We make sewer inspection equipment and sell it through dealers, who also repair it. They are asking for a tethered camera crawler for larger pipes and culverts, to run on the reel that our customers already own.

1. Volume: 200 a year.
2. Work in bores from 500 to 2000 mm, and go down through a 600 mm manhole. At least 60 mm clear under the body on a flat floor.
3. Carry 50 kg of tools or sensors. The winch pulls it home with up to 490 N at the tail. The lowering points must stand a jerk of 660 N in all.
4. No more than 26 kg, so that two people can handle it.
5. At least 15 m/min on the flat, and able to turn on the spot in a culvert.
6. Lens height set from the surface, from 230 mm or lower to 365 mm or higher above the floor, within 30 s. It must hold without power, and survive being driven against the pipe's crown.
7. The camera must look along the pipe, squarely at any point of the wall and back to 120 degrees from straight ahead, and follow a joint round the pipe any number of times. Even light, and a view to the rear.
8. IP68, to 10 m of water, in grit, with a warning of leaks.
9. Supply from the reel: 48 V and 7.5 A at the crawler, 180 W of it for driving, through 100 m of tether.
10. It must also take our 85 and 130 mm wheels, six at a time. They have 12 mm hexagon bores and an M8 screw.
11. Dealers change wheels and the camera head with hand keys.
12. Factory cost under 9,000 euros.

We have CNC lathes and mills, sheet metal work, assembly and electronic test. Our suppliers cast, forge, mould, extrude, cut gears, harden, grind, plate and populate boards.

## Design

**What the pipe and the load ask**

I budget 21 kg. With 50 kg on board the crawler weighs 697 N, or 174 N a wheel. At a rolling resistance of a tenth it needs 70 N to move, plus the tether's drag.

Turning on the spot is harder. On four wheels with nearly equal track and wheelbase, the tyres scrub at about 45 degrees, so each side must push 0.35 times friction times weight, and overcome its half of the rolling resistance. At a friction of 0.6 that is 44 + 10 = 54 N empty and 148 + 35 = 183 N loaded. At the 26 kg that the check below reaches, loaded figures grow by 7 % and empty ones by 24.

**Six axles, four large wheels**

Our small wheels go on six at a time, so I need three axles a side. At 136.5 mm apart, 130 mm wheels just clear each other. They would leave only 32 mm under a hull that reaches 33 mm below its axles. Pneumatic tyres of 210 x 72 mm leave 72 mm. They go on the end axles only, 273 mm apart, and the middle axles stay bare. Every axle ends in the same 12 mm hexagon and M8 thread.

**Two motors for six axles**

A motor for each axle would mean six gearheads and six bridges, which the cost aim rules out. Two 90 W motors use the 180 W exactly. They are too long to lie across a cavity 76 mm wide, so they lie side by side along it, and a stock bevel pair of 14 and 28 teeth turns each middle axle.

The motor's 9 N m and 55 rpm become about 16 N m and 27 rpm at the wheel. That is 18 m/min, and 2 x 16 / 0.105 = 305 N for both sides.

Spur gears carry the motion to the end axles. A chain would need a tensioner in a sealed case. A single idler would need a tip radius of 51 mm and hang 18 mm below the hull. Three idlers of 22 teeth stay within it, and their odd number keeps all wheels turning one way. Gears are module 1.5 in case-hardened 16MnCr5.

Each axle runs in two 6002 bearings 22 mm apart. The loaded wheel puts 174 x 90.5 / 22 = 716 N on the outer one, and a sideways skid at a friction of 0.6 adds 104 x 105 / 22 = 496 N. Together they bend the 12 mm hexagon with 18 N m where it begins, which is about 100 MPa, or 200 with the notch there; hardened 420 endures over 400. The axles are 420 stainless, because two pressure-type lip seals run on each and need a hard land. The wheel screw's 12.5 kN would crush aluminium at the small axle shoulder, so a hardened ring in the hub spreads it to about 43 MPa.

**200 mm of lift out of a 43 mm gap**

Folded, the beam that carries the head leaves 43 mm above most of the lid. A telescopic column would need five stages or more. A single swinging arm would carry the head far fore and aft. A scissor with 160 mm arms rises 200 mm, keeps the beam level and shifts it only 18 mm.

Its weakness is leverage when folded. With the upper arms at 4 degrees, the beam rises 14 mm for each millimetre of slider. About 5 kg then asks 49 x 14.1 = 690 N. Two springs between the lower shafts pull 170 N together. I kink the links by 10 degrees, so that the lower arms start at 14 degrees and the springs work at 3.5 times the slider's leverage. They take 590 N. With friction I estimate 310 N at the slider, and 490 N when wet and dirty, against 750 N rated.

A Tr10 x 2 screw locks itself, its efficiency being under a half, so the lift needs no brake. At 150 rpm it moves the slider 5 mm/s, and the 100 mm stroke takes 20 s. A slip clutch set to 0.75 N m limits the nut to 820 N at a screw efficiency of 35 %. The thrust bearings stand 5 kN. At full height the beam rises 0.85 mm for each millimetre of slider. Without friction the lamp ring could then press on the crown with 820 / 0.85 = 965 N. With a friction of 0.085 in the slots, which the overhung lamp loads heavily, I estimate 690 N. I estimate 420 MPa in the links, so links and upper rails are half-hard 301, which yields at 760 MPa. The lower rails see far less and are 304.

**A head that turns without an end**

Two axes cover the wall: endless roll about the pipe's line, and a pan of 135 degrees each way across it. A pan and tilt pair without roll would leave blind sides behind its fork. Roll needs a slip ring, which lies in the hollow spindle. A second one in the lower pan trunnion serves the camera.

Both axes use the same 16 mm gear motor of 0.3 N m. Roll gets about 0.72 N m at 40 degrees a second, and pan about 0.53 N m at 48. If the 1.2 kg head is 10 mm off balance it asks 0.12 N m of the roll, and the rest is for the seals' drag. Knocks are the real danger to such gearheads, so the last gear of each axis is clamped by disc springs and slips at about 0.9 N m.

A single lamp above the camera would throw the head's shadow down the pipe. Six LEDs in an open ring, 150 mm outside and 90 mm inside, light all round, and the head's mount passes through the middle.

**Keeping water out**

The housings are filled with dry gas to about 0.7 bar, and pressure sensors in hull and head give the leak warning. Covers close on O-rings, with blind screw holes outside the seals. The lift's thread works inside a greased tube, from which only a smooth chromed rod comes out.

**Making 200 a year**

A die for the hull would not pay back, and a sand casting would still need all its seats bored and might leak through its pores. Housings are therefore milled from 6061 billet and anodised, with open pockets and corner radii that suit ordinary cutters. Round pieces are turned from bar, and rails, links and lowering eyes are laser-cut from 4 mm sheet with reamed pivots. The eyes are then bent outward. Flat on the gear covers they would stand 66 mm from the middle, and with the crawler hanging end first the rope would press on the lamp ring, which reaches 75 mm. At 84 mm an 8 mm rope passes the ring by 5 mm and the tyre by 11. Pulled upward with 330 N, an eye twists its foot with 330 x 18 = 5.9 N m, which is about 85 MPa where 304 yields at 205, and adds 770 N to each of its two M4 screws, which bear 3.9 kN. Pulled forward it sees less. Motors, bevel gears, bearings, seals, lead screw, slip rings, cameras and sockets are bought.

**Leads that move**

The tether plugs in at the tail and feeds the main board in the front half of the hull. One 16-core lead rises to the beam, clipped half way to the scissor. The lift's two guide tubes are hollow and take the wires forward to head and lamp. Only the limit switches' leads pass the moving carriage in the open, bonded to the left rail.

**Building and repairing it**

Axles, gears and covers go into the hull first, then the motors on their bulkhead, the main board, the tail plate and the lid. The lift is built as a unit and set on top. Lamp and head follow, then the beam's rear cap, the gas filling and leak test, and the wheels last. A wheel comes off with one M8 screw. The head comes off with two M3 screws and a latched plug.

**Check against the brief**

- Volume: nothing needs a die or a mould of its own; the machine hours for 200 have to be worked out.
- Bores: met at 500 mm, where the tyres ride about 52 mm up the wall and the folded top stands at 336 mm. At 2000 mm it fits too, but the lens stays far below the centre, and whether the lamp's 6 W reach that wall is to be tested.
- Manhole: possible only end first, and not shown yet. The section is 342 x 284 mm, 445 across its corners, but the crawler is 645 mm long. It would fill the 600 mm at 20 degrees off the vertical, so its slant has to be worked out from the centre of mass. It then hangs steeply from its lowering eyes, which are sized for that slant as well as for an upward pull, and are closed, so that the rope's snap hooks stay in them; that is to be tested. A spreader bar of 170 mm, 400 mm up the rope, must keep both ropes off the lamp ring; it isn't in the model yet.
- Clearance: met, 72 mm against 60.
- 50 kg: missed as it stands. Axles and drives are sized for it, but nothing holds a payload on the lid, and the lift stands over it. Racks over the tyres must hold it clear of the lift; their fastening and the tipping have to be worked out.
- 490 N and 660 N: designed for; to be proved by test. The tow eye puts 490 x 24 / 14 = 840 N on each of its M4 screws and bends at about 90 MPa.
- Mass: missed with the racks on; to be weighed without. The budget is 21 kg, but my sum of the pieces comes to 23.6. The racks, pin and brakes that it still needs bring that to 26.0, which leaves nothing under the limit for the leads and the boards' components. The racks must therefore come off for carrying, and outweigh those leads and components.
- Speed: met, 18 m/min against 15, at the motors' rated speed.
- Turning on the spot: met empty, with 66 N a side out of 152. Missed with 50 kg on a dry floor, where at 26 kg a side needs 0.35 x 0.6 x 746 + 37 = 194 N and has 152 at rated torque; it then steers in curves. The control therefore allows the drives' peak of 22 N m, 22 / 0.105 = 210 N, for a short, slow turn. That is only 8 % more than a guessed friction asks, so the turn is to be tested as well as the motors' heat.
- Lens height: met on a flat floor, 209 to 409 mm in 20 s against 230 to 365 in 30, and self-locking. In a 500 mm pipe it starts 261 mm above the invert; whether that is low enough is to be asked. The crown load is to be tested.
- View: met, 135 degrees each way against 120, and endless roll, with a rear camera. Evenness of light is to be tested.
- IP68, 10 m and grit: to be tested, and the leak warning with a leak in each housing.
- Supply: 6.7 A estimated with everything at its peak, but without the coils of the brakes it still needs, for which 0.8 A are left; to be tested. At peak torque and full speed the drives would take 2 x 2.6 x 48 = 250 W, so the control must slow them to keep within 180. Empty, grip limits the pull to about 0.6 x 206 = 124 N, so the drag of 100 m of tether needs a trial too.
- Existing wheels: hexagon and thread fit. Whether their hubs stand the screw's load on the small shoulder is to be tested, and they leave only 32 and 9.5 mm under the hull, drive at 11 and 7 m/min, and on the 85 mm ones the lens reaches only 346 mm. Whether the brief's limits hold with them too must be asked of the buyer. Aluminium hubs would be crushed, so six hardened rings, not drawn yet, must go loose on the axles. That leaves 32 mm of hexagon, and the screw clamps only a longer hub; theirs are to be measured. So is how far a 130 mm wheel reaches inward of its hub, because the lowering eyes stand 12 mm from there, or 8 without a ring.
- Hand keys: met with 6 and 2 mm keys, but after a change of head the beam must be filled with gas again.
- Cost: not costed, which must be done before release. Two motors, stock bevels, sheet links and no tooling serve it.

Two trade-offs can't stay. The lift has no hand release if its motor dies. A caught hand would stay caught, so a hand lever must draw the pin between pull rod and carriage, from outside the canopy and under the screw's full 820 N. At a friction of 0.15 the pin then resists with 2 x 0.15 x 820 = 246 N. The wheels have no parking brake, only shorted motor windings. These can't hold it on a slope, so each drive motor needs a spring-applied brake, which may lengthen the hull and must slip when the winch pulls a dead crawler home; its heat on that way is to be tested.

**No hold on a slope, no place for the load**

None of this is changed yet in the model that follows. Racks, release pin and brakes hold up its release; together they may add 2.4 kg.

design.py (build123d, millimetres) builds the pieces and their assembly, and ends with product, the parts list, where each made piece names the folder of its shop programs. Its other words: bodies: what moves as one, the first standing still; joins: how the copies of a body hold; joints: a tree, each at 0 in the pose drawn; stops: copies that meet at the end of a range; loops: pins that close a linkage; couples: gears, screws, belts and cables; rolls: how it runs on the floor; springs: their two ends; cables: drawn only; order: each copy with the way it comes from, and how far; show: about six seconds of the product at work; along: threaded on before the wire is fixed; carries: the load of its use; yearly: how many are made in a year; spec: the ratings, loads, sizes and flows of such a product; drives: what moves each axis; tools: tool points with their payload. Part 1 of 5:

FILE: design.py
"""Tethered pipe inspection crawler: six driven axles, scissor lift, lamp ring, roll-and-pan zoom camera.
Forward is -y, the robot's left is +x. Chassis pieces have their origin on the middle axle, beam pieces on the roll axis,
head pieces where the pan axis crosses it; round pieces lie along z."""

from collections import namedtuple
from math import acos, atan2, cos, degrees, hypot, pi, radians, sin, sqrt, tan

from build123d import *


UP, DOWN, LEFT, RIGHT, REAR, FRONT = (0, 0, 1), (0, 0, -1), (1, 0, 0), (-1, 0, 0), (0, 1, 0), (0, -1, 0)
SIDES = (1, -1)
PITCH = {2: 0.4, 2.5: 0.45, 3: 0.5, 4: 0.7, 5: 0.8, 6: 1, 8: 1.25}  # ISO metric coarse
CLEAR = {2: 2.4, 2.5: 2.9, 3: 3.4, 4: 4.5, 5: 5.5}
SINK = {2: 4.48, 2.5: 5.6, 3: 6.72, 4: 8.96, 5: 11.2}  # heads to ISO 10642
LEAD_IN, BREAK = 0.4, 0.5  # chamfer at a seat's mouth; how far a through hole is cut past its wall
FIT, TIGHT = 0.04, 0.02  # a sliding fit's clearance, off the shaft; what a pressed seat lacks
HEX_PLAY, TANG_PLAY = 0.15, 0.12  # across the flats, off the shaft: in the bevel wheel's stock bore, and in the drum's milled seat
SEAL_SLOPE = tan(radians(20))  # of the lead-in for an O-ring, to ISO 3601-2
GROOVE = {2: (2.5, 1.5), 1.5: (2, 1.15), 1: (1.4, 0.8)}  # O-ring cord: width and depth of its groove

# A row of holes. kind: drill, flat (flat floor), ream, bore, sink, tap (blind), tap flat, tap through; out: the way the mouths face
Holes = namedtuple("Holes", "kind out at d depth pitch", defaults=(None,))


def polar(r, angle):
    return r * cos(radians(angle)), r * sin(radians(angle))


def span(size, middle=0):
    return middle - size / 2, middle + size / 2


def circle_of(r, count, z, start=0):
    return [(*polar(r, start + 360 * k / count), z) for k in range(count)]


# ---- Wheels
TYRE_D, TRACK, WHEELBASE = 210, 270, 273
AXLE_Z = TYRE_D / 2
TREAD_ROWS, TREAD_BLOCK = 48, 5.8  # blocks round the tyre, and degrees that each covers
BEAD_R, LIP_R, BEAD_W, LIP_W = 50.8, 58, 27, 31  # 4 inch rim; widths from the tyre's middle
TYRE_BORE_R = 49.7  # the beads are stretched over the rim
BARREL_R, WEB_T = 47.5, 8
SPOKES, SPOKE_W, WINDOW_R, SPOKE_FILLET, DISH_W = 10, 4.5, (23.5, 48.5), 3.5, 13
VALVE_ANGLE, VALVE_W, VALVE_SLOT, VALVE_R, VALVE_TIP = 54, 12, 8, 38.5, 30  # the valve is bent outward between two spokes
HUB_FLANGE_T, HUB_END = 6, -2.5
FACE_SCREWS = circle_of(16.5, 5, DISH_W)
HUB_SCREWS = circle_of(32.5, 5, -WEB_T - HUB_FLANGE_T, 36)

# ---- Hull
HULL_X, HULL_Y, HULL_Z = 50, (-170, 194), (-33, 37)
WALL, FLOOR_Z, SUMP_Z, SUMP_W, CAVITY_R = 12, -20, -29.5, 50, 9
CAVITY_X, CAVITY_Y = HULL_X - WALL, (HULL_Y[0] + WALL, HULL_Y[1] - WALL)
SUMPS = [(s * (CAVITY_X - 2 * CAVITY_R), s * CAVITY_X) for s in SIDES]
LID_T, LID_SKIN, SEAL_OFFSET = 10, 6, 2.4
LID_TOP = HULL_Z[1] + LID_T
LID_SCREWS = [(s * 45, y) for s in SIDES for y in (-140, -68, 0, 68, 140)] + [(s * 14, y) for s in SIDES for y in (HULL_Y[0] + 5, HULL_Y[1] - 5)]
LID_SOCKET, LID_VALVE, VALVE_THREAD = (8, 145), (-11, 120), 6
LIFT_SOCKET_D, LIFT_SOCKET_FLAT, LIFT_PLUG_Z, LIFT_PLUG_L = 18, 8.2, 20, 28  # the blue lead's plug, M18 x 1
NOSE_T, CHIN_T, NOSE_TOP, CHIN_X, CRADLE_R, CRADLE_Z, NOSE_BEVEL = 12, 27, 58, 46, 76, 73, 4
NOSE_SCREWS, NOSE_PILOT = [(s * 34, -9) for s in SIDES], 20
TAIL_T, TAIL_SIZE, TAIL_Z, TAIL_PORT = 10, (76, 60), 2, 40
TAIL_SCREWS = [(s * 28, TAIL_Z + z) for z in (22, -22) for s in SIDES]
TETHER_FLANGE, TETHER_D, FLANGE_T = 27, 18, 3
TETHER_SCREWS = [(s * 10, z, FLANGE_T) for z in (10, -10) for s in SIDES]
EYE_T, EYE_RISE, EYE_REACH, EYE_D, EYE_HEEL, EYE_SHOULDER = 3, 17, 26, 14, -7, 12  # tow eye
EYE_OUTLINE = [(TAIL_SCREWS[0][0] + 8, EYE_SHOULDER), (12, EYE_REACH + EYE_D)]

# ---- Wheel drives
MODULE, AXLE_TEETH, IDLER_TEETH, BACKLASH = 1.5, 25, 22, 0.12
AXLE_Y = (-WHEELBASE / 2, 0, WHEELBASE / 2)
IDLER_Y = [s * MODULE * ((AXLE_TEETH + IDLER_TEETH) / 2 + k * IDLER_TEETH) for s in (-1, 1) for k in range(3)]
AXLE_D, AXLE_HEX, GEAR_HEX = 15, 12, 16  # 6002 bearings; one hexagon and M8 screw for the 85, 130 and 210 wheels
LAND_X, V_RING_W, V_RING_BORE = 72, 4.5, 14.2  # the seals' land is 15 h11, ground 0.04 under the bearing's seat, so that the bearing passes it freely
INNER_BEARING_X, GEAR_X, GEAR_W, GEAR_BOSS, OUTER_BEARING_X = 40, 49, 9, 1.5, 62
HUB_X, HEX_X, AXLE_END = 90, 94, 130
THRUST_RING, THRUST_RING_HEX = (24, 4), 12.2  # hardened; the wheel screw's 20 N m press 350 MPa on the axle's hard shoulder, and 40 on the hub
COVER_T, COVER_Y, COVER_POCKET, GEAR_ROOM, COVER_SEAL_R = 14, 169, 10.5, 1, 23.7
COVER_SCREWS = [(s * y, z) for z in (28.7, -28.7) for s in (-1, 1) for y in (163, 91, 45)]
CARRIER_D, CARRIER_FLANGE, CARRIER_NOSE, CARRIER_LIP, CARRIER_SEAL_R, SEAL_X = 38, 5, 24, 2, 21.5, (LAND_X, LAND_X + 7)
V_RING_X = HULL_X + COVER_T + CARRIER_NOSE
CARRIER_SEAT = 7.2  # leaves the axle 0.2 of end play
CARRIER_SCREWS = circle_of(26.5, 4, CARRIER_FLANGE, 45)
IDLER_PIN, NEEDLE_CUP, IDLER_BOSS = 8, 12, 0.6  # HK0810 needle bearings
IDLER_BORE = NEEDLE_CUP - TIGHT
BEVEL_MODULE, BEVEL_TEETH, BEVEL_FACE, BEVEL_SEAT_X = 2, (14, 28), 10, 27.5  # 910 MPa on the flanks and 160 at the root, at rated torque
MOTOR_X, MOTOR_Y, MOTOR_LENGTH, MOTOR_PILOT = 19, 46, 122, 22
MOTOR_SHAFT, MOTOR_KEY, BEVEL_HUB_R, BEVEL_SCREW_Y = (10, 37), (3, 22, 14.5), 10, 34  # key to DIN 6885: width, length, middle
MOTOR_SCREWS = circle_of(14, 4, 0, 45)
BEVEL_CLIP, BEVEL_CLIP_LUG = (11.5, 16, 1, 3), (3.3, 1.7, 25)  # DIN 471 12 x 1: bore, outside, thickness, mouth; each lug's height, hole and angle from the mouth
BULKHEAD_T, BULKHEAD_TOP, FOOT_X, FOOT_Y, FOOT_Z = 8, 17, 26.5, 9.8, (FLOOR_Z - 2, -16.5)  # the support stands midway between the circlips' lugs and the pinions
BULKHEAD_SCREWS = [(s * 34, MOTOR_Y - BULKHEAD_T / 2) for s in SIDES]  # far apart, against the couple of a turn on the spot
SUPPORT_T, SUPPORT_TOP, SUPPORT_BORE = 8, 12, 12  # carries the tips of the motors' shafts
SUPPORT_SCREWS = [(s * 9, FOOT_Y + SUPPORT_T / 2) for s in SIDES]
RESISTOR, RESISTOR_AT = (16, 21, 5), (0, -6)  # the brake resistor, TO-247, and its screw
BOARD_T, MAIN_BOARD, MAIN_BOARD_R, MAIN_BOARD_Y, STANDOFF = 1.6, (72, 124), 8, -90, 8
MAIN_BOARD_HOLES = [(s * 30, y) for s in SIDES for y in (-56, 56)]
MAIN_PLUGS = {"tether": (0, 54), "left motor": (17, 54), "right motor": (-17, 54), "lift lead": (4, 41), "brake": (-16.5, 41)}

# ---- Scissor lift
PLATE_T, PIN_D, BUSH_D, BUSH_FLANGE = 4, 8, 10, 0.9
ARM, KINK, LINK_W, EYE_R, BOSS_R = 160, 10, 16, 9, 11
UPPER_ANGLE, FOLDED_ANGLE, RAISED_ANGLE = 25, 4, 46.7  # of the upper arms: 200 mm of lift from folded to raised
LOWER_ANGLE = UPPER_ANGLE + KINK
INNER_KNEE, OUTER_KNEE = (136, 10), (108, 5)
UPPER_RAIL_X, INNER_LINK_X, OUTER_LINK_X = 35, 40, 45
BRACE_AT, BRACE_D, BRACE_FLAT, BRACE_TURN = 26, 18, (24, 1), 20  # the flat on its rear, by length and depth, faces this far down
LEAD_D, CLIP_X, CLIP_LEAN = 6, 4, 40  # the blue lead crosses the brace aslant, so that it folds sideways under the beam
CLIP_W, CLIP_TAB, CLIP_REACH, CLIP_LOOP = 9, 1, 9.5, 9  # P-clip to DIN 3016
FOOT_PIVOT = (170, 162)  # y, z
MIDDLE_PIVOT = (FOOT_PIVOT[0] - polar(ARM, LOWER_ANGLE)[0], FOOT_PIVOT[1] + polar(ARM, LOWER_ANGLE)[1])
BEAM_PIVOT = (MIDDLE_PIVOT[0] + polar(ARM, UPPER_ANGLE)[0], MIDDLE_PIVOT[1] + polar(ARM, UPPER_ANGLE)[1])
LOWER_SLIDER = [FOOT_PIVOT[0] - polar(2 * ARM, a + KINK)[0] for a in (FOLDED_ANGLE, UPPER_ANGLE, RAISED_ANGLE)]
UPPER_SLIDER = [BEAM_PIVOT[0] - polar(2 * ARM, a)[0] for a in (FOLDED_ANGLE, UPPER_ANGLE, RAISED_ANGLE)]
SLOT_W, CLIP_T, CLIP_GROOVE, SHAFT_D = 10.3, 0.9, 7, 12  # E-clips to DIN 6799
SPRING_X, SPRING_D, SPRING_WIRE, SPRING_FREE = 29.5, 18, 2, 168  # two springs draw the lower ends of the links together, with 85 N each when folded and 18 N when raised
HOOK_GROOVE_D, HOOK_GROOVE_W = 9, 3  # in foot and slide shaft
LOWER_SLOT, UPPER_SLOT = (LOWER_SLIDER[0], LOWER_SLIDER[2] + 2), (UPPER_SLIDER[0] - 1, UPPER_SLIDER[2])  # the lower slots stop the fall, the upper ones the rise
RAIL_Y, RAIL_Z = (-166, 184), (35, 66)
RAIL_SCREWS = [(y, HULL_Z[1] + LID_T / 2) for y in (-156, -34, 104, 176)]
LUG_SCREWS, LUG_STEP, LUG_TOP, LUG_W, LUG_X, LUG_HOLE = COVER_SCREWS[:2], 56, 84, 32, 20, (71, 12)  # lowering eye; it steps outward, so that the rope passes between lamp ring and tyre
LUG_Y = sum(y for y, _ in LUG_SCREWS) / 2

# ---- Beam
HEAD_Z = 318
PIN_Z = BEAM_PIVOT[1] - HEAD_Z
BEAM_TOP, CANOPY_T, CANOPY_R, CANOPY_EDGE, CANOPY_X, CANOPY_Y = 40, 2, 4, 24, 39.2, (-171.5, 252)
CANOPY_SCREWS = [(s * 22, y) for y in (-160, 177) for s in SIDES]
UPPER_RAIL_TOP, UPPER_RAIL_WAIST, SLOT_PLATE, PIVOT_PLATE = 30, 8, (-26, -7), (168, -11)
BOX_Y, BOX_BOTTOM, BOX_CAVITY, BOX_DEPTH, CAP_T = (165, 244), -13, (50, 41), 55, 8
BOX_MIDDLE = (BOX_BOTTOM + BEAM_TOP) / 2
BOX_GLANDS = [(s * 16, -3) for s in SIDES]
JUNCTION_BOARD, JUNCTION_BOARD_R, JUNCTION_GAP, JUNCTION_SCREWS = (48, 39), 6, 3, [(s * 20, -2) for s in SIDES]  # on the rear cap, with which it comes out
JUNCTION_PLUGS = {"lift lead": (-13, -14), "lift motor": (12.5, -14), "head": (17, 5.5), "limit switches": (17, 13), "lamp": (-17, 5.5), "rear camera": (-17, 13)}
BOX_RAIL_SCREWS, MOUNT_RAIL_SCREWS = [(199, 17), (230, -2)], [(-154, 7), (-174, 7)]
CAP_SCREWS, CAP_VALVE = [(s * 31, BOX_MIDDLE + z) for s in SIDES for z in (21, -21)], (20, 14)
REAR_CAMERA_AT, REAR_CAMERA_SPIGOT, REAR_LEAD = (0, -6), 12, (0, -9, 5)  # the hole for its lead: x, y, diameter
REAR_CAMERA_SCREWS = [(*polar(15, angle), FLANGE_T) for angle in (90, 200, 340)]  # uneven, so that it only goes on upright
SCREW_Z, SCREW_LEAD, SCREW_TIP = 18, 2, -23.5  # Tr10 x 2, greased for life inside the pull rod and the screw tube
GUIDE_X, GUIDE_Z, GUIDE_D, GUIDE_BORE, GUIDE_SOCKET = 21.5, 15.5, 10, 6, 7  # the guide tubes are the cable ducts too
GUIDE_SEAL_Z = 3.3  # O-rings, from each end
TUBE_D, TUBE_Y, TUBE_THREAD, TUBE_BORE, LIFT_MOTOR_Y, LIFT_MOTOR_L = 32, 108, 28, 23, 143, 92  # M28 x 1 at both ends
RELIEF_R, RELIEF_W, THREAD_MOUTH = 13.3, 2, 2.4  # an O-ring in each thread's relief seals in the mouth of its mate
MOUTH_R = RELIEF_R + GROOVE[1.5][1]
SCREW_TUBE_D, SCREW_TUBE_Y, SCREW_TUBE_BORE, SCREW_TUBE_THREAD, SMALL_RELIEF_R = 28, (-28, 86), 20, 24, 11.3  # M24 x 1
SCRAPER, ROD_BUSH_L, ROD_SEAL_Y, ROD_GROOVE_R, GLAND_END = (24, 4), 10, -11, 10.7, -8.5  # in the screw tube's nose
ROD_D, ROD_Y, ROD_BORE, ROD_FLOOR, STUB_D, ROD_PIN = 18, (6, 128), 15, 10, 12, 5  # y from the carriage's shaft
ROD_LEAD_IN = (1.5, 1)  # their lengths at the rod's shoulder, which goes through the O-ring first, and at its nut end
NUT_THREAD, NUT_L, NUT_FLANGE = 16, 15, 4  # M16 x 1
THRUST_Y, THRUST_BEARING, THRUST_WEB, LOCK_NUT_H = 98, (8, 16, 5), 6, 5.3  # F8-16M, one each way; the nut sets their play
LIFT_SHAFT, LIFT_FLAT, COUPLING_D, COUPLING_Y = (6, 14), 9, 13, 130.5  # the motor's shaft, and the coupling's friction face
CUP_D, CUP_MOUTH, CUP_SLOT = 20, 120.8, (3.1, 4.2)  # a disc spring clamps the cup on the coupling; it slips at about 0.75 N m, 820 N at the nut
SCREW_END, SCREW_END_D, DRIVE_PIN, DRIVE_PIN_Y = 126, 6.6, 3, 123.2  # a cross pin in the lead screw stands in the cup's slots
WEB_Y = (THRUST_Y + THRUST_BEARING[2], THRUST_Y + THRUST_BEARING[2] + THRUST_WEB)
LIFT_MOTOR_SCREWS = circle_of(9, 3, 0, 90)
CARRIAGE_X, CARRIAGE_Y, CARRIAGE_Z = 29, (-7, 43), (-4, 35)  # y from its shaft; raised, it runs over the screw tube's nose
REED_Z, REED_SCREWS, MAGNET_Y, REED_OFFSET = 25, (-8, 8), 14, 6  # at each stop the magnet stands short of the reed's middle, where it pulls hardest
REED_Y = [UPPER_SLIDER[0] + MAGNET_Y - REED_OFFSET, UPPER_SLIDER[2] + MAGNET_Y + REED_OFFSET]
MOUNT_Y, MOUNT_NOSE, MOUNT_R, SOCKET_D, SOCKET_FLOOR = (-182, -146), -210, 29, 50, -154
SOCKET_MOUTH, NECK_KEY, NECK_KEY_Z, NECK_KEY_FLOOR = (51, 6.5), 3, -3, 20  # the screws' holes and the key's notch open into a wider mouth, which the O-ring passes untouched
LAMP_FLANGE, LAMP_PORT_Z, LAMP_SCREWS = (28, 62, 10), 55, [(s * 20, 55) for s in SIDES]  # half width, top, thickness

# ---- Lamp ring
LAMP_R, LAMP_T, LAMP_COVER_T = (45, 75), 16, 4
GLASS_R, GLASS_T, GLASS_SEAT = (50, 70), 2, (0.15, 2.05)  # the cover lands on the ring outside the glass, whose seat has this play and depth
LAMP_SEAL_R = (51.2, 68.8)  # two O-rings under the glass, squeezed by a fifth
CHANNEL_R, CHANNEL_FLOOR, LAMP_BOARD_R = (53, 67), 9, (55, 66.5)
LENS_R, LENS_D, LENS_BEVEL, LAMP_PLUG_ANGLE = 60, 13, 1.2, 66
LENSES = circle_of(LENS_R, 6, 0, 90)
LAMP_COVER_SCREWS = circle_of(72.5, 12, 0) + circle_of(47.5, 6, 0)
LAMP_BOARD_SCREWS = circle_of(60.5, 3, 0)

# ---- Head
ROLL, PAN, PAN_RANGE = 10, 33, 135
NECK_D, NECK_L, SPIGOT_L, NECK_SCREW_Z = 53, 44, 13, -4
ROLL_BEARING_Z, ROLL_CLIP_Z, ROLL_SEAL_Z = (1, 26), 33, 37  # 6804 bearings
SLEEVE_D, SLEEVE_BORE, SLEEVE_Z = 25, 22, 35  # the roll seal's hard land
FINE_MODULE, PINION_TEETH, ROLL_TEETH, PAN_TEETH, PAN_IDLER_TEETH, FINE_BACKLASH = 0.5, 18, 48, 40, 29, 0.05
ROLL_MOTOR_AT = FINE_MODULE * (PINION_TEETH + ROLL_TEETH) / 2
ROLL_PLATE_D, ROLL_PLATE_T, PLATE_RECESS, ROLL_GEAR_Z, GEAR_SEAT_D, SPINDLE_END = 46, 3, 1.5, -8, 17, -12.2
ROLL_GEAR_W, ROLL_GEAR_BOSS, ROLL_SHOULDER_Z = 4, 1, ROLL_BEARING_Z[0] - 0.1  # the shoulder leaves the bearings 0.1 of end play
ROLL_SPRING, ROLL_SPRINGS, ROLL_SPRING_FITTED = (27.7, 17.3, 0.4, 1), 3, 1.4  # nested, they clamp the roll gear with 240 N; it slips at about 0.9 N m
ROLL_SPRING_Z = ROLL_GEAR_Z + ROLL_GEAR_W + ROLL_GEAR_BOSS
TAB_WASHER, WASHER_TAB = (22, 1), (3, 0.8)  # keeps the slipping gear off the ring: diameter and thickness; its tab's width and depth
ROLL_RING_Z = ROLL_GEAR_Z - TAB_WASHER[1] - 1  # a spiral ring has no lugs, and stays 1.6 inside the pinion's tips
SPINDLE_BORE, SPINDLE_BORE_Z = 10, 7  # passes the slip ring's three plugs, one after another
PINION_ROOM = (11.5, 10)
ROLL_PLATE_SCREWS, SLIP_RING_SCREWS = circle_of(20, 3, 0, 90), circle_of(10, 2, 0)
HEAD_MOTOR_SCREWS, HEAD_MOTOR_D, HEAD_MOTOR_L, PINION_AT, PINION_W = circle_of(6, 2, 0), 16, 39, 8, 3.5
PINION_BUSH, PINION_BUSH_Z, PINION_BOSS = (3, 5, 4), 3.5, 7  # carries each motor's shaft right behind its pinion
SENSOR_R, SENSOR_LEAD = 13, (7, 12)  # angle sensors
HEAD_PLUG, HEAD_PLUG_AT = (6, 11, 14), (17, 5)  # behind the roll motor's plate
VENT_D, PLATE_VENT, SPINDLE_VENT_Z = 2, (-11, -9), 22  # the fill gas goes round the slip ring into the fork
DISC_D, DISC_Z, DISC_T, FORK_BORE, FORK_SPIGOT = 63, 45, 4, 48, 6
DISC_SCREWS = circle_of(28, 4, DISC_Z, 45)
HEAD_BOARD_D, HEAD_BOARD_BORE, HEAD_BOARD_SCREWS = 45, SPINDLE_BORE, circle_of(20, 2, 0)
HEAD_PLUGS = {"slip ring": (-13, 0), "pan motor": (13, -5.5), "camera": (0, -18), "pan sensor": (-9.5, -15)}
PAN_AXIS_Z = 128  # ahead of the mount's nose
FORK_X, FORK_Y, FORK_Z, FORK_FLAT = (DISC_Z + DISC_T - PAN_AXIS_Z, 22), 32, 32, 22.5
GAP_X, GAP_Z, FORK_FLOOR, TIP_R = -43, 24.5, -49.5, 18
CHEEK_T, CHEEK_X, CHEEK_POCKET, CHEEK_POCKET_R, CHEEK_POCKET_X, CHEEK_SEAL_R = 7, -72, 5.5, 11.5, -55, 13.5
CHEEK_SCREWS = [(x, s * 17.5) for x in (-52, -27, -2) for s in SIDES]
PAN_IDLER_X = [-FINE_MODULE * ((PAN_TEETH + PAN_IDLER_TEETH) / 2 + k * PAN_IDLER_TEETH) for k in range(3)]
PAN_MOTOR_X = PAN_IDLER_X[-1] - FINE_MODULE * (PAN_IDLER_TEETH + PINION_TEETH) / 2
TRUNNION_D, TRUNNION_TANG, TANG_DEPTH, PAN_BEARING_Z = 12, (9, 6), 2.5, 28  # 6701 bearings
PAN_SEAT_Z, PAN_RELIEF = PAN_BEARING_Z - 0.05, (16.5, 27.35)  # the seats leave end play; the relief holds the washer that closes the O-ring's gland
TRUNNION_THREAD = 10  # M10 x 1, of the lower trunnion in the drum
TRUNNION_LAND, TRUNNION_LEAD_IN, PAN_GLAND_D = 11.84, 0.6, 14.5  # the O-ring stays in the fork, squeezed 11 %
CLUTCH_Z, CLUTCH_WEB, CLUTCH_D, PAN_GEAR_W, PAN_IDLER_W = 33.1, 1.5, 8, 3.3, 5.2  # a disc spring clamps the pan gear, which slips at about 0.9 N m
DISC_SPRING, SPRING_FITTED = (16, 8.2, 0.6, 1.05), 0.75  # DIN 2093 B: outside, bore, thickness, free height
CLUTCH_CLIP_Z = CLUTCH_Z + CLUTCH_WEB + SPRING_FITTED
PAN_RING_D, PAN_RING_Z, PAN_ROTOR_END, TRUNNION_BORE, TRUNNION_NECK = 6.5, (19, 30.5), 32, 6.6, 5.5  # a slip ring in the lower trunnion
LED_PLUG, LED_PLUG_AT = (10, 5, 3.5), (20, -4)  # on the room's floor, just inside the window
DRUM_R, DRUM_END_R, DRUM_Z, DRUM_FACE, STOP_ANGLE = 41, 38.5, 24, 27, 180 - PAN_RANGE - 1
ROOM, ROOM_R, ROOM_FLOOR, UNDERCUT = (32, 34), 6.5, -29, (12.5, 2.5, 30, 9, 13)  # undercut: y, z, cutter, from x, to x
TANG_END, TANG_SEAL_R, TRUNNION_RELIEF = DRUM_Z - TANG_DEPTH + 0.2, 2.25, (4.3, 1.5)  # O-rings close the drum under both trunnions
DRUM_MOUTH_R, DRUM_LEAD_IN = TRUNNION_RELIEF[0] + GROOVE[1][1], 0.7  # the lower O-ring's seat, and the length of its lead-in
STOP_GROOVE = (3.6, 2.5)  # width, depth
MODULE_SCREWS, MODULE_SEAT = [(x, 2.5) for x in (-12, 4)], 24  # x and z; from the drum's left side, where a driver reaches them in the fork
BEZEL, BEZEL_T, APERTURE, WINDOW, WINDOW_T, WINDOW_CORNER = (45, 47), 5, 32, (39, 41), 2, 10
BEZEL_SCREWS = [(s * 19.2, z) for s in SIDES for z in (20.2, -20.2)]
HEAD_LEDS, LED_D, LED_FLOOR, LED_THREAD = [(s * 29, z) for s in SIDES for z in (8, -8)], 12, 20.5, 10  # M10 x 1

# ---- Holes of each piece
HULL_HOLES = [
    Holes("tap", UP, [(x, y, HULL_Z[1]) for x, y in LID_SCREWS], 4, 8.1),
    Holes("tap", UP, [(x, y, FOOT_Z[0]) for x, y in BULKHEAD_SCREWS + SUPPORT_SCREWS], 4, 7.1),
    Holes("tap", UP, [(x, MAIN_BOARD_Y + y, FLOOR_Z) for x, y in MAIN_BOARD_HOLES] + [(*RESISTOR_AT, FLOOR_Z)], 3, 7),
    *[h for s, out in zip(SIDES, (LEFT, RIGHT)) for h in (
        Holes("flat", out, [(s * HULL_X, y, 0) for y in AXLE_Y], 27, WALL + BREAK),
        Holes("bore", out, [(s * HULL_X, y, 0) for y in AXLE_Y], 32, HULL_X - INNER_BEARING_X),
        Holes("ream", out, [(s * HULL_X, y, 0) for y in IDLER_Y], IDLER_PIN - TIGHT, 8.5),
        Holes("tap", out, [(s * HULL_X, y, z) for y, z in COVER_SCREWS], 4, 8.1))],
    Holes("flat", FRONT, [(0, HULL_Y[0], 0)], NOSE_PILOT, 3),
    Holes("tap", FRONT, [(x, HULL_Y[0], z) for x, z in NOSE_SCREWS], 5, 8.7),
    Holes("bore", REAR, [(0, HULL_Y[1], TAIL_Z)], TAIL_PORT, WALL + BREAK),
    Holes("tap", REAR, [(x, HULL_Y[1], z) for x, z in TAIL_SCREWS], 4, 8.1)]
LID_HOLES = [
    Holes("drill", UP, [(x, y, LID_TOP) for x, y in LID_SCREWS], CLEAR[4], LID_T),
    Holes("flat", UP, [(x, y, LID_TOP) for x, y in LID_SCREWS], 7.6, 4.5),
    Holes("tap through", UP, [(*LID_VALVE, LID_TOP)], VALVE_THREAD, LID_SKIN),
    *[Holes("tap", out, [(s * HULL_X, y, z) for y, z in RAIL_SCREWS], 4, 7.1) for s, out in zip(SIDES, (LEFT, RIGHT))]]
NOSE_HOLES = [
    Holes("drill", FRONT, [(x, -CHIN_T, z) for x, z in NOSE_SCREWS], CLEAR[5], CHIN_T),
    Holes("flat", FRONT, [(x, -CHIN_T, z) for x, z in NOSE_SCREWS], 9.5, 9)]
TAIL_HOLES = [
    Holes("drill", UP, [(x, z - TAIL_Z, TAIL_T) for x, z in TAIL_SCREWS], CLEAR[4], TAIL_T),
    Holes("drill", UP, [(0, 0, TAIL_T)], TETHER_D, TAIL_T + 4),
    Holes("tap", UP, [(x, y, TAIL_T) for x, y, _ in TETHER_SCREWS], 3, 5.8)]
COVER_HOLES = [
    Holes("drill", UP, [(y, z, COVER_T) for y, z in COVER_SCREWS], CLEAR[4], COVER_T),
    Holes("tap", UP, [(y + u, v, COVER_T) for y in AXLE_Y for u, v, _ in CARRIER_SCREWS], 4, 8.1),
    Holes("bore", UP, [(y, 0, COVER_T) for y in AXLE_Y], CARRIER_D, COVER_T - COVER_POCKET + BREAK),
    Holes("flat", DOWN, [(y, 0, COVER_POCKET) for y in IDLER_Y], 8.1, 2)]
CARRIER_HOLES = [Holes("drill", UP, CARRIER_SCREWS, CLEAR[4], CARRIER_FLANGE)]
BULKHEAD_HOLES = [
    Holes("bore", REAR, [(s * MOTOR_X, MOTOR_Y, 0) for s in SIDES], MOTOR_PILOT, BULKHEAD_T + BREAK),
    Holes("drill", REAR, [(s * MOTOR_X + u, MOTOR_Y, v) for s in SIDES for u, v, _ in MOTOR_SCREWS], CLEAR[3], BULKHEAD_T),
    Holes("drill", DOWN, [(x, y, FOOT_Z[0]) for x, y in SUPPORT_SCREWS], CLEAR[4], FOOT_Z[1] - FOOT_Z[0]),
    *[Holes("drill", out, [(x, y, z) for x, y in BULKHEAD_SCREWS], CLEAR[4], (BULKHEAD_TOP - FOOT_Z[0]) / 2 + BREAK) for out, z in ((DOWN, FOOT_Z[0]), (UP, BULKHEAD_TOP))]]
SUPPORT_HOLES = [
    Holes("ream", REAR, [(s * MOTOR_X, FOOT_Y + SUPPORT_T, 0) for s in SIDES], SUPPORT_BORE, SUPPORT_T + BREAK),
    Holes("drill", UP, [(x, y, SUPPORT_TOP) for x, y in SUPPORT_SCREWS], CLEAR[4], SUPPORT_TOP - FOOT_Z[1])]
AXLE_HOLES = [Holes("tap", UP, [(0, 0, AXLE_END)], 8, 18)]
HUB_HOLES = [Holes("drill", DOWN, HUB_SCREWS, CLEAR[4], HUB_FLANGE_T), Holes("sink", DOWN, HUB_SCREWS, SINK[4], 0)]
BARREL_HOLES = [Holes("tap through", UP, [(x, y, 0) for x, y, _ in FACE_SCREWS + HUB_SCREWS], 4, WEB_T)]
FACE_HOLES = [Holes("drill", UP, FACE_SCREWS, CLEAR[4], DISH_W), Holes("flat", UP, FACE_SCREWS, 7.6, 4.5)]
LINK_FRONT, BRACE_SEAT = polar(ARM, 180 + KINK), polar(BRACE_AT, 180 + KINK)
LEFT_LINK_HOLES, RIGHT_LINK_HOLES = [[  # each is worked from its outer face
    Holes("ream", out, [(ARM, 0, z), (*LINK_FRONT, z)], BUSH_D, PLATE_T),
    Holes("ream", out, [(0, 0, z)], PIN_D, PLATE_T),
    *[Holes(kind, out, [(*BRACE_SEAT, z)], d, PLATE_T) for kind, d in (("drill", CLEAR[5]), ("sink", SINK[5]))]] for out, z in ((UP, PLATE_T), (DOWN, 0))]
BRACE_HOLES = [Holes("tap", out, [(0, 0, s * INNER_LINK_X)], 5, 10) for s, out in zip(SIDES, (UP, DOWN))]
BRACE_HOLES.append(Holes("tap", LEFT, [(BRACE_D / 2 - BRACE_FLAT[1], 0, CLIP_X)], 4, 8.5))
OUTER_LINK_HOLES = [
    Holes("ream", UP, [(ARM, 0, PLATE_T), (0, 0, PLATE_T)], BUSH_D, PLATE_T),
    Holes("ream", UP, [(*LINK_FRONT, PLATE_T)], PIN_D, PLATE_T)]
LOWER_RAIL_HOLES = [Holes("ream", UP, [(FOOT_PIVOT[0], FOOT_PIVOT[1] - AXLE_Z, PLATE_T)], PIN_D, PLATE_T)]
UPPER_RAIL_HOLES = [
    Holes("ream", UP, [(BEAM_PIVOT[0], PIN_Z, PLATE_T)], PIN_D, PLATE_T),
    Holes("tap through", UP, [(y + u, REED_Z, PLATE_T) for y in REED_Y for u in REED_SCREWS], 3, PLATE_T)]
BOX_HOLES = [
    Holes("drill", FRONT, [(0, BOX_Y[0], SCREW_Z)], TUBE_BORE, BOX_Y[1] - BOX_Y[0] - BOX_DEPTH),
    Holes("tap flat", FRONT, [(0, BOX_Y[0], SCREW_Z)], TUBE_THREAD, 12, 1),
    Holes("bore", FRONT, [(0, BOX_Y[0], SCREW_Z)], 2 * MOUTH_R, THREAD_MOUTH),
    Holes("drill", FRONT, [(x, BOX_Y[0], z) for x, z in BOX_GLANDS], 8, BOX_Y[1] - BOX_Y[0] - BOX_DEPTH),
    Holes("tap flat", FRONT, [(x, BOX_Y[0], z) for x, z in BOX_GLANDS], 12, 9, 1.5),
    Holes("drill", FRONT, [(s * GUIDE_X, BOX_Y[0], GUIDE_Z) for s in SIDES], GUIDE_BORE, BOX_Y[1] - BOX_Y[0] - BOX_DEPTH),
    Holes("bore", FRONT, [(s * GUIDE_X, BOX_Y[0], GUIDE_Z) for s in SIDES], GUIDE_D, GUIDE_SOCKET),
    Holes("tap", REAR, [(x, BOX_Y[1], z) for x, z in CAP_SCREWS], 3, 5.8),
    Holes("tap", UP, [(x, y, BEAM_TOP) for x, y in CANOPY_SCREWS[2:]], 4, 7.1),
    *[h for s, out in zip(SIDES, (LEFT, RIGHT)) for h in (
        Holes("tap", out, [(s * UPPER_RAIL_X, y, z) for y, z in BOX_RAIL_SCREWS], 4, 7.1),
        Holes("tap", out, [(s * UPPER_RAIL_X, BEAM_PIVOT[0], PIN_Z)], 6, 13))]]
CAP_HOLES = [
    Holes("drill", UP, [(x, z - BOX_MIDDLE, CAP_T) for x, z in CAP_SCREWS], CLEAR[3], CAP_T),
    Holes("flat", UP, [(x, z - BOX_MIDDLE, CAP_T) for x, z in CAP_SCREWS], 6, 3),
    Holes("drill", UP, [(*REAR_CAMERA_AT, CAP_T)], REAR_CAMERA_SPIGOT, CAP_T + 2),
    Holes("tap", UP, [(REAR_CAMERA_AT[0] + x, REAR_CAMERA_AT[1] + y, CAP_T) for x, y, _ in REAR_CAMERA_SCREWS], 3, 5.8),
    Holes("tap", DOWN, [(x, y, -2) for x, y in JUNCTION_SCREWS], 3, 6.2),
    Holes("tap through", UP, [(*CAP_VALVE, CAP_T)], VALVE_THREAD, CAP_T + 2)]
TUBE_HOLES = [Holes("drill", DOWN, [(-x, y, LIFT_MOTOR_Y - 3) for x, y, _ in LIFT_MOTOR_SCREWS], CLEAR[2], 3)]
ROD_HOLES = [Holes("drill", REAR, [(0, STUB_D / 2, 0)], ROD_PIN + 0.1, STUB_D)]
CARRIAGE_HOLES = [
    Holes("flat", REAR, [(0, CARRIAGE_Y[1], SCREW_Z)], SCREW_TUBE_D + 1, CARRIAGE_Y[1] - ROD_Y[0]),
    Holes("drill", FRONT, [(0, CARRIAGE_Y[0], SCREW_Z)], STUB_D, ROD_Y[0] - CARRIAGE_Y[0]),
    Holes("ream", REAR, [(s * GUIDE_X, CARRIAGE_Y[1], GUIDE_Z) for s in SIDES], 12, CARRIAGE_Y[1] - CARRIAGE_Y[0] + BREAK),
    Holes("ream", UP, [(0, 0, CARRIAGE_Z[1])], ROD_PIN - TIGHT, CARRIAGE_Z[1] - PIN_Z - 2),
    Holes("ream", LEFT, [(CARRIAGE_X, 0, PIN_Z)], PIN_D, 2 * CARRIAGE_X + BREAK),
    Holes("flat", LEFT, [(CARRIAGE_X, MAGNET_Y, REED_Z + 2)], 6.1, 3),
    Holes("tap through", DOWN, [(0, 0, CARRIAGE_Z[0])], 4, PIN_Z - CARRIAGE_Z[0])]
NECK_SCREWS = [(s * MOUNT_R, MOUNT_NOSE - NECK_SCREW_Z, 0) for s in SIDES]
PASSAGE = (0, MOUNT_Y[0] + LAMP_FLANGE[2] / 2, LAMP_FLANGE[1])  # drilled down for the lamp's lead, and plugged
MOUNT_HOLES = [
    Holes("bore", FRONT, [(0, MOUNT_NOSE, 0)], *SOCKET_MOUTH),
    Holes("bore", FRONT, [(0, MOUNT_NOSE + SOCKET_MOUTH[1], 0)], SOCKET_D, SOCKET_FLOOR - MOUNT_NOSE - SOCKET_MOUTH[1]),
    Holes("drill", REAR, [(x, MOUNT_Y[0] + LAMP_FLANGE[2], z) for x, z in LAMP_SCREWS], CLEAR[4], LAMP_FLANGE[2]),
    Holes("flat", FRONT, [(0, MOUNT_Y[0], LAMP_PORT_Z)], 4, LAMP_FLANGE[2] / 2),
    Holes("flat", FRONT, [(0, MOUNT_Y[0], LAMP_PORT_Z)], 8, GROOVE[1.5][1]),
    Holes("flat", REAR, [(s * GUIDE_X, MOUNT_Y[1], GUIDE_Z) for s in SIDES], GUIDE_BORE + 1, 30),
    Holes("bore", REAR, [(s * GUIDE_X, MOUNT_Y[1], GUIDE_Z) for s in SIDES], GUIDE_D, GUIDE_SOCKET),
    Holes("drill", UP, [PASSAGE], 5, LAMP_FLANGE[1] - SOCKET_D / 2 + BREAK),
    Holes("tap", UP, [PASSAGE], 6, 6.5),
    Holes("tap", UP, [(x, y, BEAM_TOP) for x, y in CANOPY_SCREWS[:2]], 4, 7.1),
    *[h for s, out, at in zip(SIDES, (LEFT, RIGHT), NECK_SCREWS) for h in (
        Holes("tap", out, [(s * UPPER_RAIL_X, y, z) for y, z in MOUNT_RAIL_SCREWS], 4, 7.1),
        Holes("drill", out, [at], CLEAR[3], 5), Holes("sink", out, [at], SINK[3], 0))]]
LAMP_HOLES = [
    Holes("tap", UP, [(x, y, LAMP_T) for x, y, _ in LAMP_COVER_SCREWS], 2, 6),
    Holes("tap", UP, [(x, y, CHANNEL_FLOOR) for x, y, _ in LAMP_BOARD_SCREWS], 2, 5),
    Holes("drill", DOWN, [(0, LAMP_PORT_Z, 0)], 4, CHANNEL_FLOOR),
    Holes("tap flat", DOWN, [(x, z, 0) for x, z in LAMP_SCREWS], 4, 7.1)]
LAMP_COVER_HOLES = [
    Holes("drill", UP, [(x, y, LAMP_COVER_T) for x, y, _ in LENSES], LENS_D, LAMP_COVER_T - GLASS_SEAT[1]),
    Holes("sink", UP, [(x, y, LAMP_COVER_T) for x, y, _ in LENSES], LENS_D + 2 * LENS_BEVEL, 0),
    *[Holes(kind, UP, [(x, y, LAMP_COVER_T) for x, y, _ in LAMP_COVER_SCREWS], d, LAMP_COVER_T) for kind, d in (("drill", CLEAR[2]), ("sink", SINK[2]))]]
NECK_HOLES = [
    Holes("tap", DOWN, [(x, y, -SPIGOT_L) for x, y, _ in ROLL_PLATE_SCREWS], 2.5, 6),
    Holes("ream", REAR, [(0, SOCKET_MOUTH[0] / 2, NECK_KEY_Z)], NECK_KEY - TIGHT, SOCKET_MOUTH[0] / 2 - NECK_KEY_FLOOR),
    *[Holes("tap", out, [(s * SOCKET_MOUTH[0] / 2, 0, NECK_SCREW_Z)], 3, 5.3) for s, out in zip(SIDES, (LEFT, RIGHT))]]
PINION_BOSS_Z = PINION_BUSH_Z + PINION_BUSH[2]
ROLL_PLATE_HOLES = [
    Holes("drill", UP, [(x, y, ROLL_PLATE_T) for x, y, _ in ROLL_PLATE_SCREWS], CLEAR[2.5], ROLL_PLATE_T),
    Holes("drill", UP, [(0, 0, ROLL_PLATE_T)], 12.5, ROLL_PLATE_T),
    Holes("ream", UP, [(0, -ROLL_MOTOR_AT, PINION_BOSS_Z)], PINION_BUSH[1], PINION_BOSS_Z),
    Holes("drill", UP, [(*SENSOR_LEAD, ROLL_PLATE_T)], 3, ROLL_PLATE_T),
    Holes("drill", UP, [(*PLATE_VENT, ROLL_PLATE_T)], VENT_D, ROLL_PLATE_T),
    Holes("tap through", UP, [(x, y, ROLL_PLATE_T) for x, y, _ in SLIP_RING_SCREWS], 2, ROLL_PLATE_T),
    *[Holes(kind, UP, [(x, y - ROLL_MOTOR_AT, ROLL_PLATE_T) for x, y, _ in HEAD_MOTOR_SCREWS], d, ROLL_PLATE_T) for kind, d in (("drill", CLEAR[2]), ("sink", SINK[2]))]]
SPINDLE_HOLES = [
    Holes("drill", DOWN, DISC_SCREWS, CLEAR[2.5], DISC_T), Holes("sink", DOWN, DISC_SCREWS, SINK[2.5], 0),
    Holes("drill", RIGHT, [(-10, 0, SPINDLE_VENT_Z)], VENT_D, 6.5),
    Holes("tap", UP, [(x, y, DISC_Z + DISC_T + FORK_SPIGOT) for x, y, _ in HEAD_BOARD_SCREWS], 2, 5)]
FORK_HOLES = [
    Holes("bore", RIGHT, [(FORK_X[0], 0, 0)], FORK_BORE, FORK_FLOOR - FORK_X[0]),
    Holes("tap", RIGHT, [(FORK_X[0], y, z) for y, z, _ in DISC_SCREWS], 2.5, 7),
    Holes("ream", UP, [(0, 0, FORK_Z)], TRUNNION_D, 2 * FORK_Z + BREAK),
    *[h for s, out in zip(SIDES, (UP, DOWN)) for h in (
        Holes("bore", out, [(0, 0, s * FORK_Z)], 18, FORK_Z - PAN_SEAT_Z),
        Holes("flat", out, [(0, 0, s * FORK_Z)], PAN_RELIEF[0], FORK_Z - PAN_RELIEF[1]),
        Holes("flat", out, [(0, 0, s * PAN_RELIEF[1])], PAN_GLAND_D, GROOVE[1.5][0]),
        Holes("tap", out, [(x, y, s * FORK_Z) for x, y in CHEEK_SCREWS], 2, 4.7))],
    Holes("ream", UP, [(PAN_IDLER_X[0], 0, FORK_Z)], 3 - TIGHT, FORK_Z - GAP_Z + BREAK),
    Holes("ream", UP, [(x, 0, FORK_Z) for x in PAN_IDLER_X[1:]], 3 - TIGHT, 4.5),
    Holes("ream", UP, [(PAN_MOTOR_X, 0, FORK_Z)], PINION_BUSH[1], FORK_Z - GAP_Z + BREAK),
    *[Holes(kind, UP, [(PAN_MOTOR_X, y, FORK_Z) for y, _, _ in HEAD_MOTOR_SCREWS], d, FORK_Z - GAP_Z) for kind, d in (("drill", CLEAR[2]), ("sink", SINK[2]))],
    Holes("flat", DOWN, [(PAN_MOTOR_X, 0, -FORK_Z)], HEAD_MOTOR_D + 0.5, FORK_Z + GAP_Z)]
CHEEK_HOLES = [
    Holes("flat", UP, [(x, y, CHEEK_T) for x, y in CHEEK_SCREWS], 4.2, CHEEK_T - 2),
    Holes("drill", UP, [(x, y, CHEEK_T) for x, y in CHEEK_SCREWS], CLEAR[2], CHEEK_T)]
DRUM_HOLES = [
    Holes("flat", UP, [(0, 0, DRUM_Z - TANG_DEPTH)], 2 * TANG_SEAL_R + 1.1, DRUM_Z - TANG_DEPTH - TANG_END + GROOVE[1][1]),
    Holes("tap through", UP, [(0, 0, DRUM_Z - TANG_DEPTH)], 3, DRUM_Z - TANG_DEPTH - ROOM[1] / 2),
    Holes("flat", REAR, [(x, DRUM_R + BREAK, z) for x, z in MODULE_SCREWS], 6, DRUM_R + BREAK - MODULE_SEAT),
    Holes("drill", REAR, [(x, MODULE_SEAT, z) for x, z in MODULE_SCREWS], CLEAR[2.5], MODULE_SEAT - ROOM[0] / 2),
    Holes("flat", LEFT, [(DRUM_FACE, y, z) for y, z in HEAD_LEDS], LED_D, DRUM_FACE - LED_FLOOR),
    Holes("flat", LEFT, [(LED_FLOOR, y, z) for y, z in HEAD_LEDS], LED_THREAD - 1, LED_FLOOR - UNDERCUT[3]),
    Holes("tap flat", LEFT, [(LED_FLOOR, y, z) for y, z in HEAD_LEDS], LED_THREAD, 6.5, 1),
    Holes("tap", LEFT, [(DRUM_FACE, y, z) for y, z in BEZEL_SCREWS], 2, 5.7)]
CABLE_TRUNNION_HOLES = [Holes("flat", UP, circle_of(6.5, 2, FORK_Z + 2.5), 2, 1.2)]  # for a pin spanner
BEZEL_HOLES = [
    Holes("drill", UP, [(y, z, BEZEL_T) for y, z in BEZEL_SCREWS], CLEAR[2], BEZEL_T),
    Holes("flat", UP, [(y, z, BEZEL_T) for y, z in BEZEL_SCREWS], 4.2, 2)]

# ---- Half sections (radius, z) of the turned pieces
C = LEAD_IN
LAND_R, GEAR_HEX_X = (AXLE_D - FIT) / 2, (GEAR_X + 0.2, GEAR_X + GEAR_BOSS + GEAR_W)
AXLE_SHAPE = [(7.5, GEAR_HEX_X[0]), (8.6, GEAR_HEX_X[0]), (9, GEAR_HEX_X[0] + C), (9, GEAR_HEX_X[1]), (10, GEAR_HEX_X[1]), (10, OUTER_BEARING_X), (7.5, OUTER_BEARING_X), (7.5, LAND_X - 0.8),
              (LAND_R, LAND_X), (LAND_R, HEX_X - 0.8), (LAND_R - 0.25, HEX_X), (7, HEX_X), (7, AXLE_END - 1), (6, AXLE_END), (0, AXLE_END)]
END_AXLE = [(0, INNER_BEARING_X - 1), (7, INNER_BEARING_X - 1), (7.5, INNER_BEARING_X - 0.5), *AXLE_SHAPE]
MIDDLE_AXLE = [(0, BEVEL_SEAT_X - 2.5), (5.45, BEVEL_SEAT_X - 2.5), (5.95, BEVEL_SEAT_X - 2), (5.95, BEVEL_SEAT_X - 1.1), (5.75, BEVEL_SEAT_X - 1.1), (5.75, BEVEL_SEAT_X),
               (6.3, BEVEL_SEAT_X), (6.8, BEVEL_SEAT_X + 0.5), (6.8, INNER_BEARING_X + 0.2), (7.1, INNER_BEARING_X + 0.2), (7.5, INNER_BEARING_X + 0.6), *AXLE_SHAPE]
CARRIER = [(16.4, -3), (18.6, -3), (19 - FIT / 2, -2.6), (19 - FIT / 2, 0), (31, 0), (31, CARRIER_FLANGE - 0.5), (30.5, CARRIER_FLANGE), (20, CARRIER_FLANGE),
           (20, CARRIER_NOSE - 1), (19, CARRIER_NOSE), (8, CARRIER_NOSE), (8, CARRIER_NOSE - CARRIER_LIP), (13, CARRIER_NOSE - CARRIER_LIP), (13, CARRIER_SEAT + 0.8), (13.4, CARRIER_SEAT),
           (16, CARRIER_SEAT), (16, -2.6)]
RING_R, HUB_SEAT = THRUST_RING[0] / 2, HEX_X + THRUST_RING[1] - TRACK / 2
HUB = [(RING_R + C, HUB_X - TRACK / 2), (23, HUB_X - TRACK / 2), (25, HUB_X - TRACK / 2 + 2), (25, -WEB_T - HUB_FLANGE_T - 2), (27, -WEB_T - HUB_FLANGE_T), (38.5, -WEB_T - HUB_FLANGE_T),
       (39, -WEB_T - HUB_FLANGE_T + 0.5), (39, -WEB_T), (13 - FIT / 2, -WEB_T), (13 - FIT / 2, HUB_END - C), (12.6, HUB_END), (6, HUB_END),
       (6, HUB_SEAT), (RING_R, HUB_SEAT), (RING_R, HUB_X - TRACK / 2 + C)]
WHEEL_RING = [(AXLE_HEX / 2, 0), (RING_R + TIGHT, 0), (RING_R + TIGHT, THRUST_RING[1] - C), (RING_R - C, THRUST_RING[1]), (AXLE_HEX / 2, THRUST_RING[1])]
BARREL = [(49.5, -LIP_W), (LIP_R - 1, -LIP_W), (LIP_R, -LIP_W + 1), (LIP_R, -BEAD_W), (BEAD_R, -BEAD_W), (BEAD_R, BEAD_W - 1), (BEAD_R - 0.8, BEAD_W - 0.2), (BARREL_R, BEAD_W - 0.2),
          (BARREL_R, 0), (13.4, 0), (13, -C), (13, -WEB_T + C), (13.4, -WEB_T), (BARREL_R, -WEB_T), (BARREL_R, -LIP_W + 2)]
RIM_FACE = [(11, -2), (12.6, -2), (13 - FIT / 2, -1.6), (13 - FIT / 2, 0), (22, 0), (22, 3), (34, 11), (47, 22), (47, BEAD_W), (LIP_R, BEAD_W), (LIP_R, LIP_W - 1.5), (LIP_R - 1.5, LIP_W),
            (51, LIP_W), (47, 29.5), (34, 19.5), (21.5, DISH_W), (11, DISH_W)]
PIN_R = (PIN_D - FIT) / 2

def clipped_end(z, way=1):
    """The end of an 8 mm pin, with the groove of its E-clip beginning at z."""
    return [(PIN_R, z), (CLIP_GROOVE / 2, z), (CLIP_GROOVE / 2, z + way * 0.95), (PIN_R, z + way * 0.95), (PIN_R, z + way * 2.1), (PIN_R - C, z + way * 2.5), (0, z + way * 2.5)]


def both_ways(half):
    return [(r, -z) for r, z in half[::-1]] + half


SIDE_PLAY = 0.2  # at each clip and shoulder, for the sheets' thickness
OUTER_CLIP_X, CARRIAGE_CLIP_X, INNER_CLIP_X = HULL_X + PLATE_T + SIDE_PLAY, OUTER_LINK_X + SIDE_PLAY, INNER_LINK_X - SIDE_PLAY
HOOK_GROOVE = span(HOOK_GROOVE_W, SPRING_X)
HOOK_SEAT = [(SHAFT_D / 2, HOOK_GROOVE[0]), *[(HOOK_GROOVE_D / 2, x) for x in HOOK_GROOVE], (SHAFT_D / 2, HOOK_GROOVE[1])]
FOOT_SHAFT, SLIDE_SHAFT = [both_ways([*HOOK_SEAT, (SHAFT_D / 2, x - SIDE_PLAY), (PIN_R, x - SIDE_PLAY), *clipped_end(OUTER_CLIP_X)]) for x in (INNER_LINK_X, OUTER_LINK_X)]
CARRIAGE_SHAFT = both_ways(clipped_end(CARRIAGE_CLIP_X))
PIN_HEAD_X = OUTER_LINK_X + PLATE_T + SIDE_PLAY
PIVOT_PIN = [*clipped_end(INNER_CLIP_X, -1)[::-1], (PIN_R, PIN_HEAD_X), (7, PIN_HEAD_X), (7, PIN_HEAD_X + 1.7), (6.2, PIN_HEAD_X + 2.5), (0, PIN_HEAD_X + 2.5)]
BRACE = both_ways([(BRACE_D / 2, INNER_LINK_X - C), (BRACE_D / 2 - C, INNER_LINK_X), (0, INNER_LINK_X)])
BRACE_FLAT_ENDS = span(BRACE_FLAT[0], CLIP_X - CLIP_REACH / 3)
SPACER = [(4.1, 0), (7, 0), (7, 5), (4.1, 5)]


def mouth(relief_r, thread_d, y):
    """The mouth of a female thread that opens at y toward -z, from the inside outward."""
    r = relief_r + GROOVE[1.5][1]
    return [(thread_d / 2, y + THREAD_MOUTH), (r, y + THREAD_MOUTH), (r, y + C), (r + C, y)]


def male_end(relief_r, thread_d, y, end):
    """A thread with its relief, from the shoulder at y to its end."""
    return [(relief_r, y), (relief_r, y + RELIEF_W), (thread_d / 2, y + RELIEF_W), (thread_d / 2, end - 0.7), (thread_d / 2 - 0.7, end)]


ROD_R, STUB_R, ROD_GROOVE = (ROD_D - FIT) / 2, STUB_D / 2 - 0.1, (ROD_SEAL_Y - GROOVE[2][0] / 2, ROD_SEAL_Y + GROOVE[2][0] / 2)  # the stub floats in the carriage
PULL_ROD = [(0, CARRIAGE_Y[0]), (STUB_R - C, CARRIAGE_Y[0]), (STUB_R, CARRIAGE_Y[0] + C), (STUB_R, ROD_Y[0]), (ROD_R - SEAL_SLOPE * ROD_LEAD_IN[0], ROD_Y[0]),
            (ROD_R, ROD_Y[0] + ROD_LEAD_IN[0]), (ROD_R, ROD_Y[1] - ROD_LEAD_IN[1]), (ROD_R - SEAL_SLOPE * ROD_LEAD_IN[1], ROD_Y[1]),
            (NUT_THREAD / 2, ROD_Y[1]), (NUT_THREAD / 2, ROD_Y[1] - NUT_L - 1.5), (ROD_BORE / 2, ROD_Y[1] - NUT_L - 1.5), (ROD_BORE / 2, ROD_FLOOR), (0, ROD_FLOOR)]
SCREW_TUBE_END, SCRAPER_SEAT, GLAND_R = SCREW_TUBE_Y[1] + 11, SCREW_TUBE_Y[0] + SCRAPER[1], ROD_D / 2 + 0.1
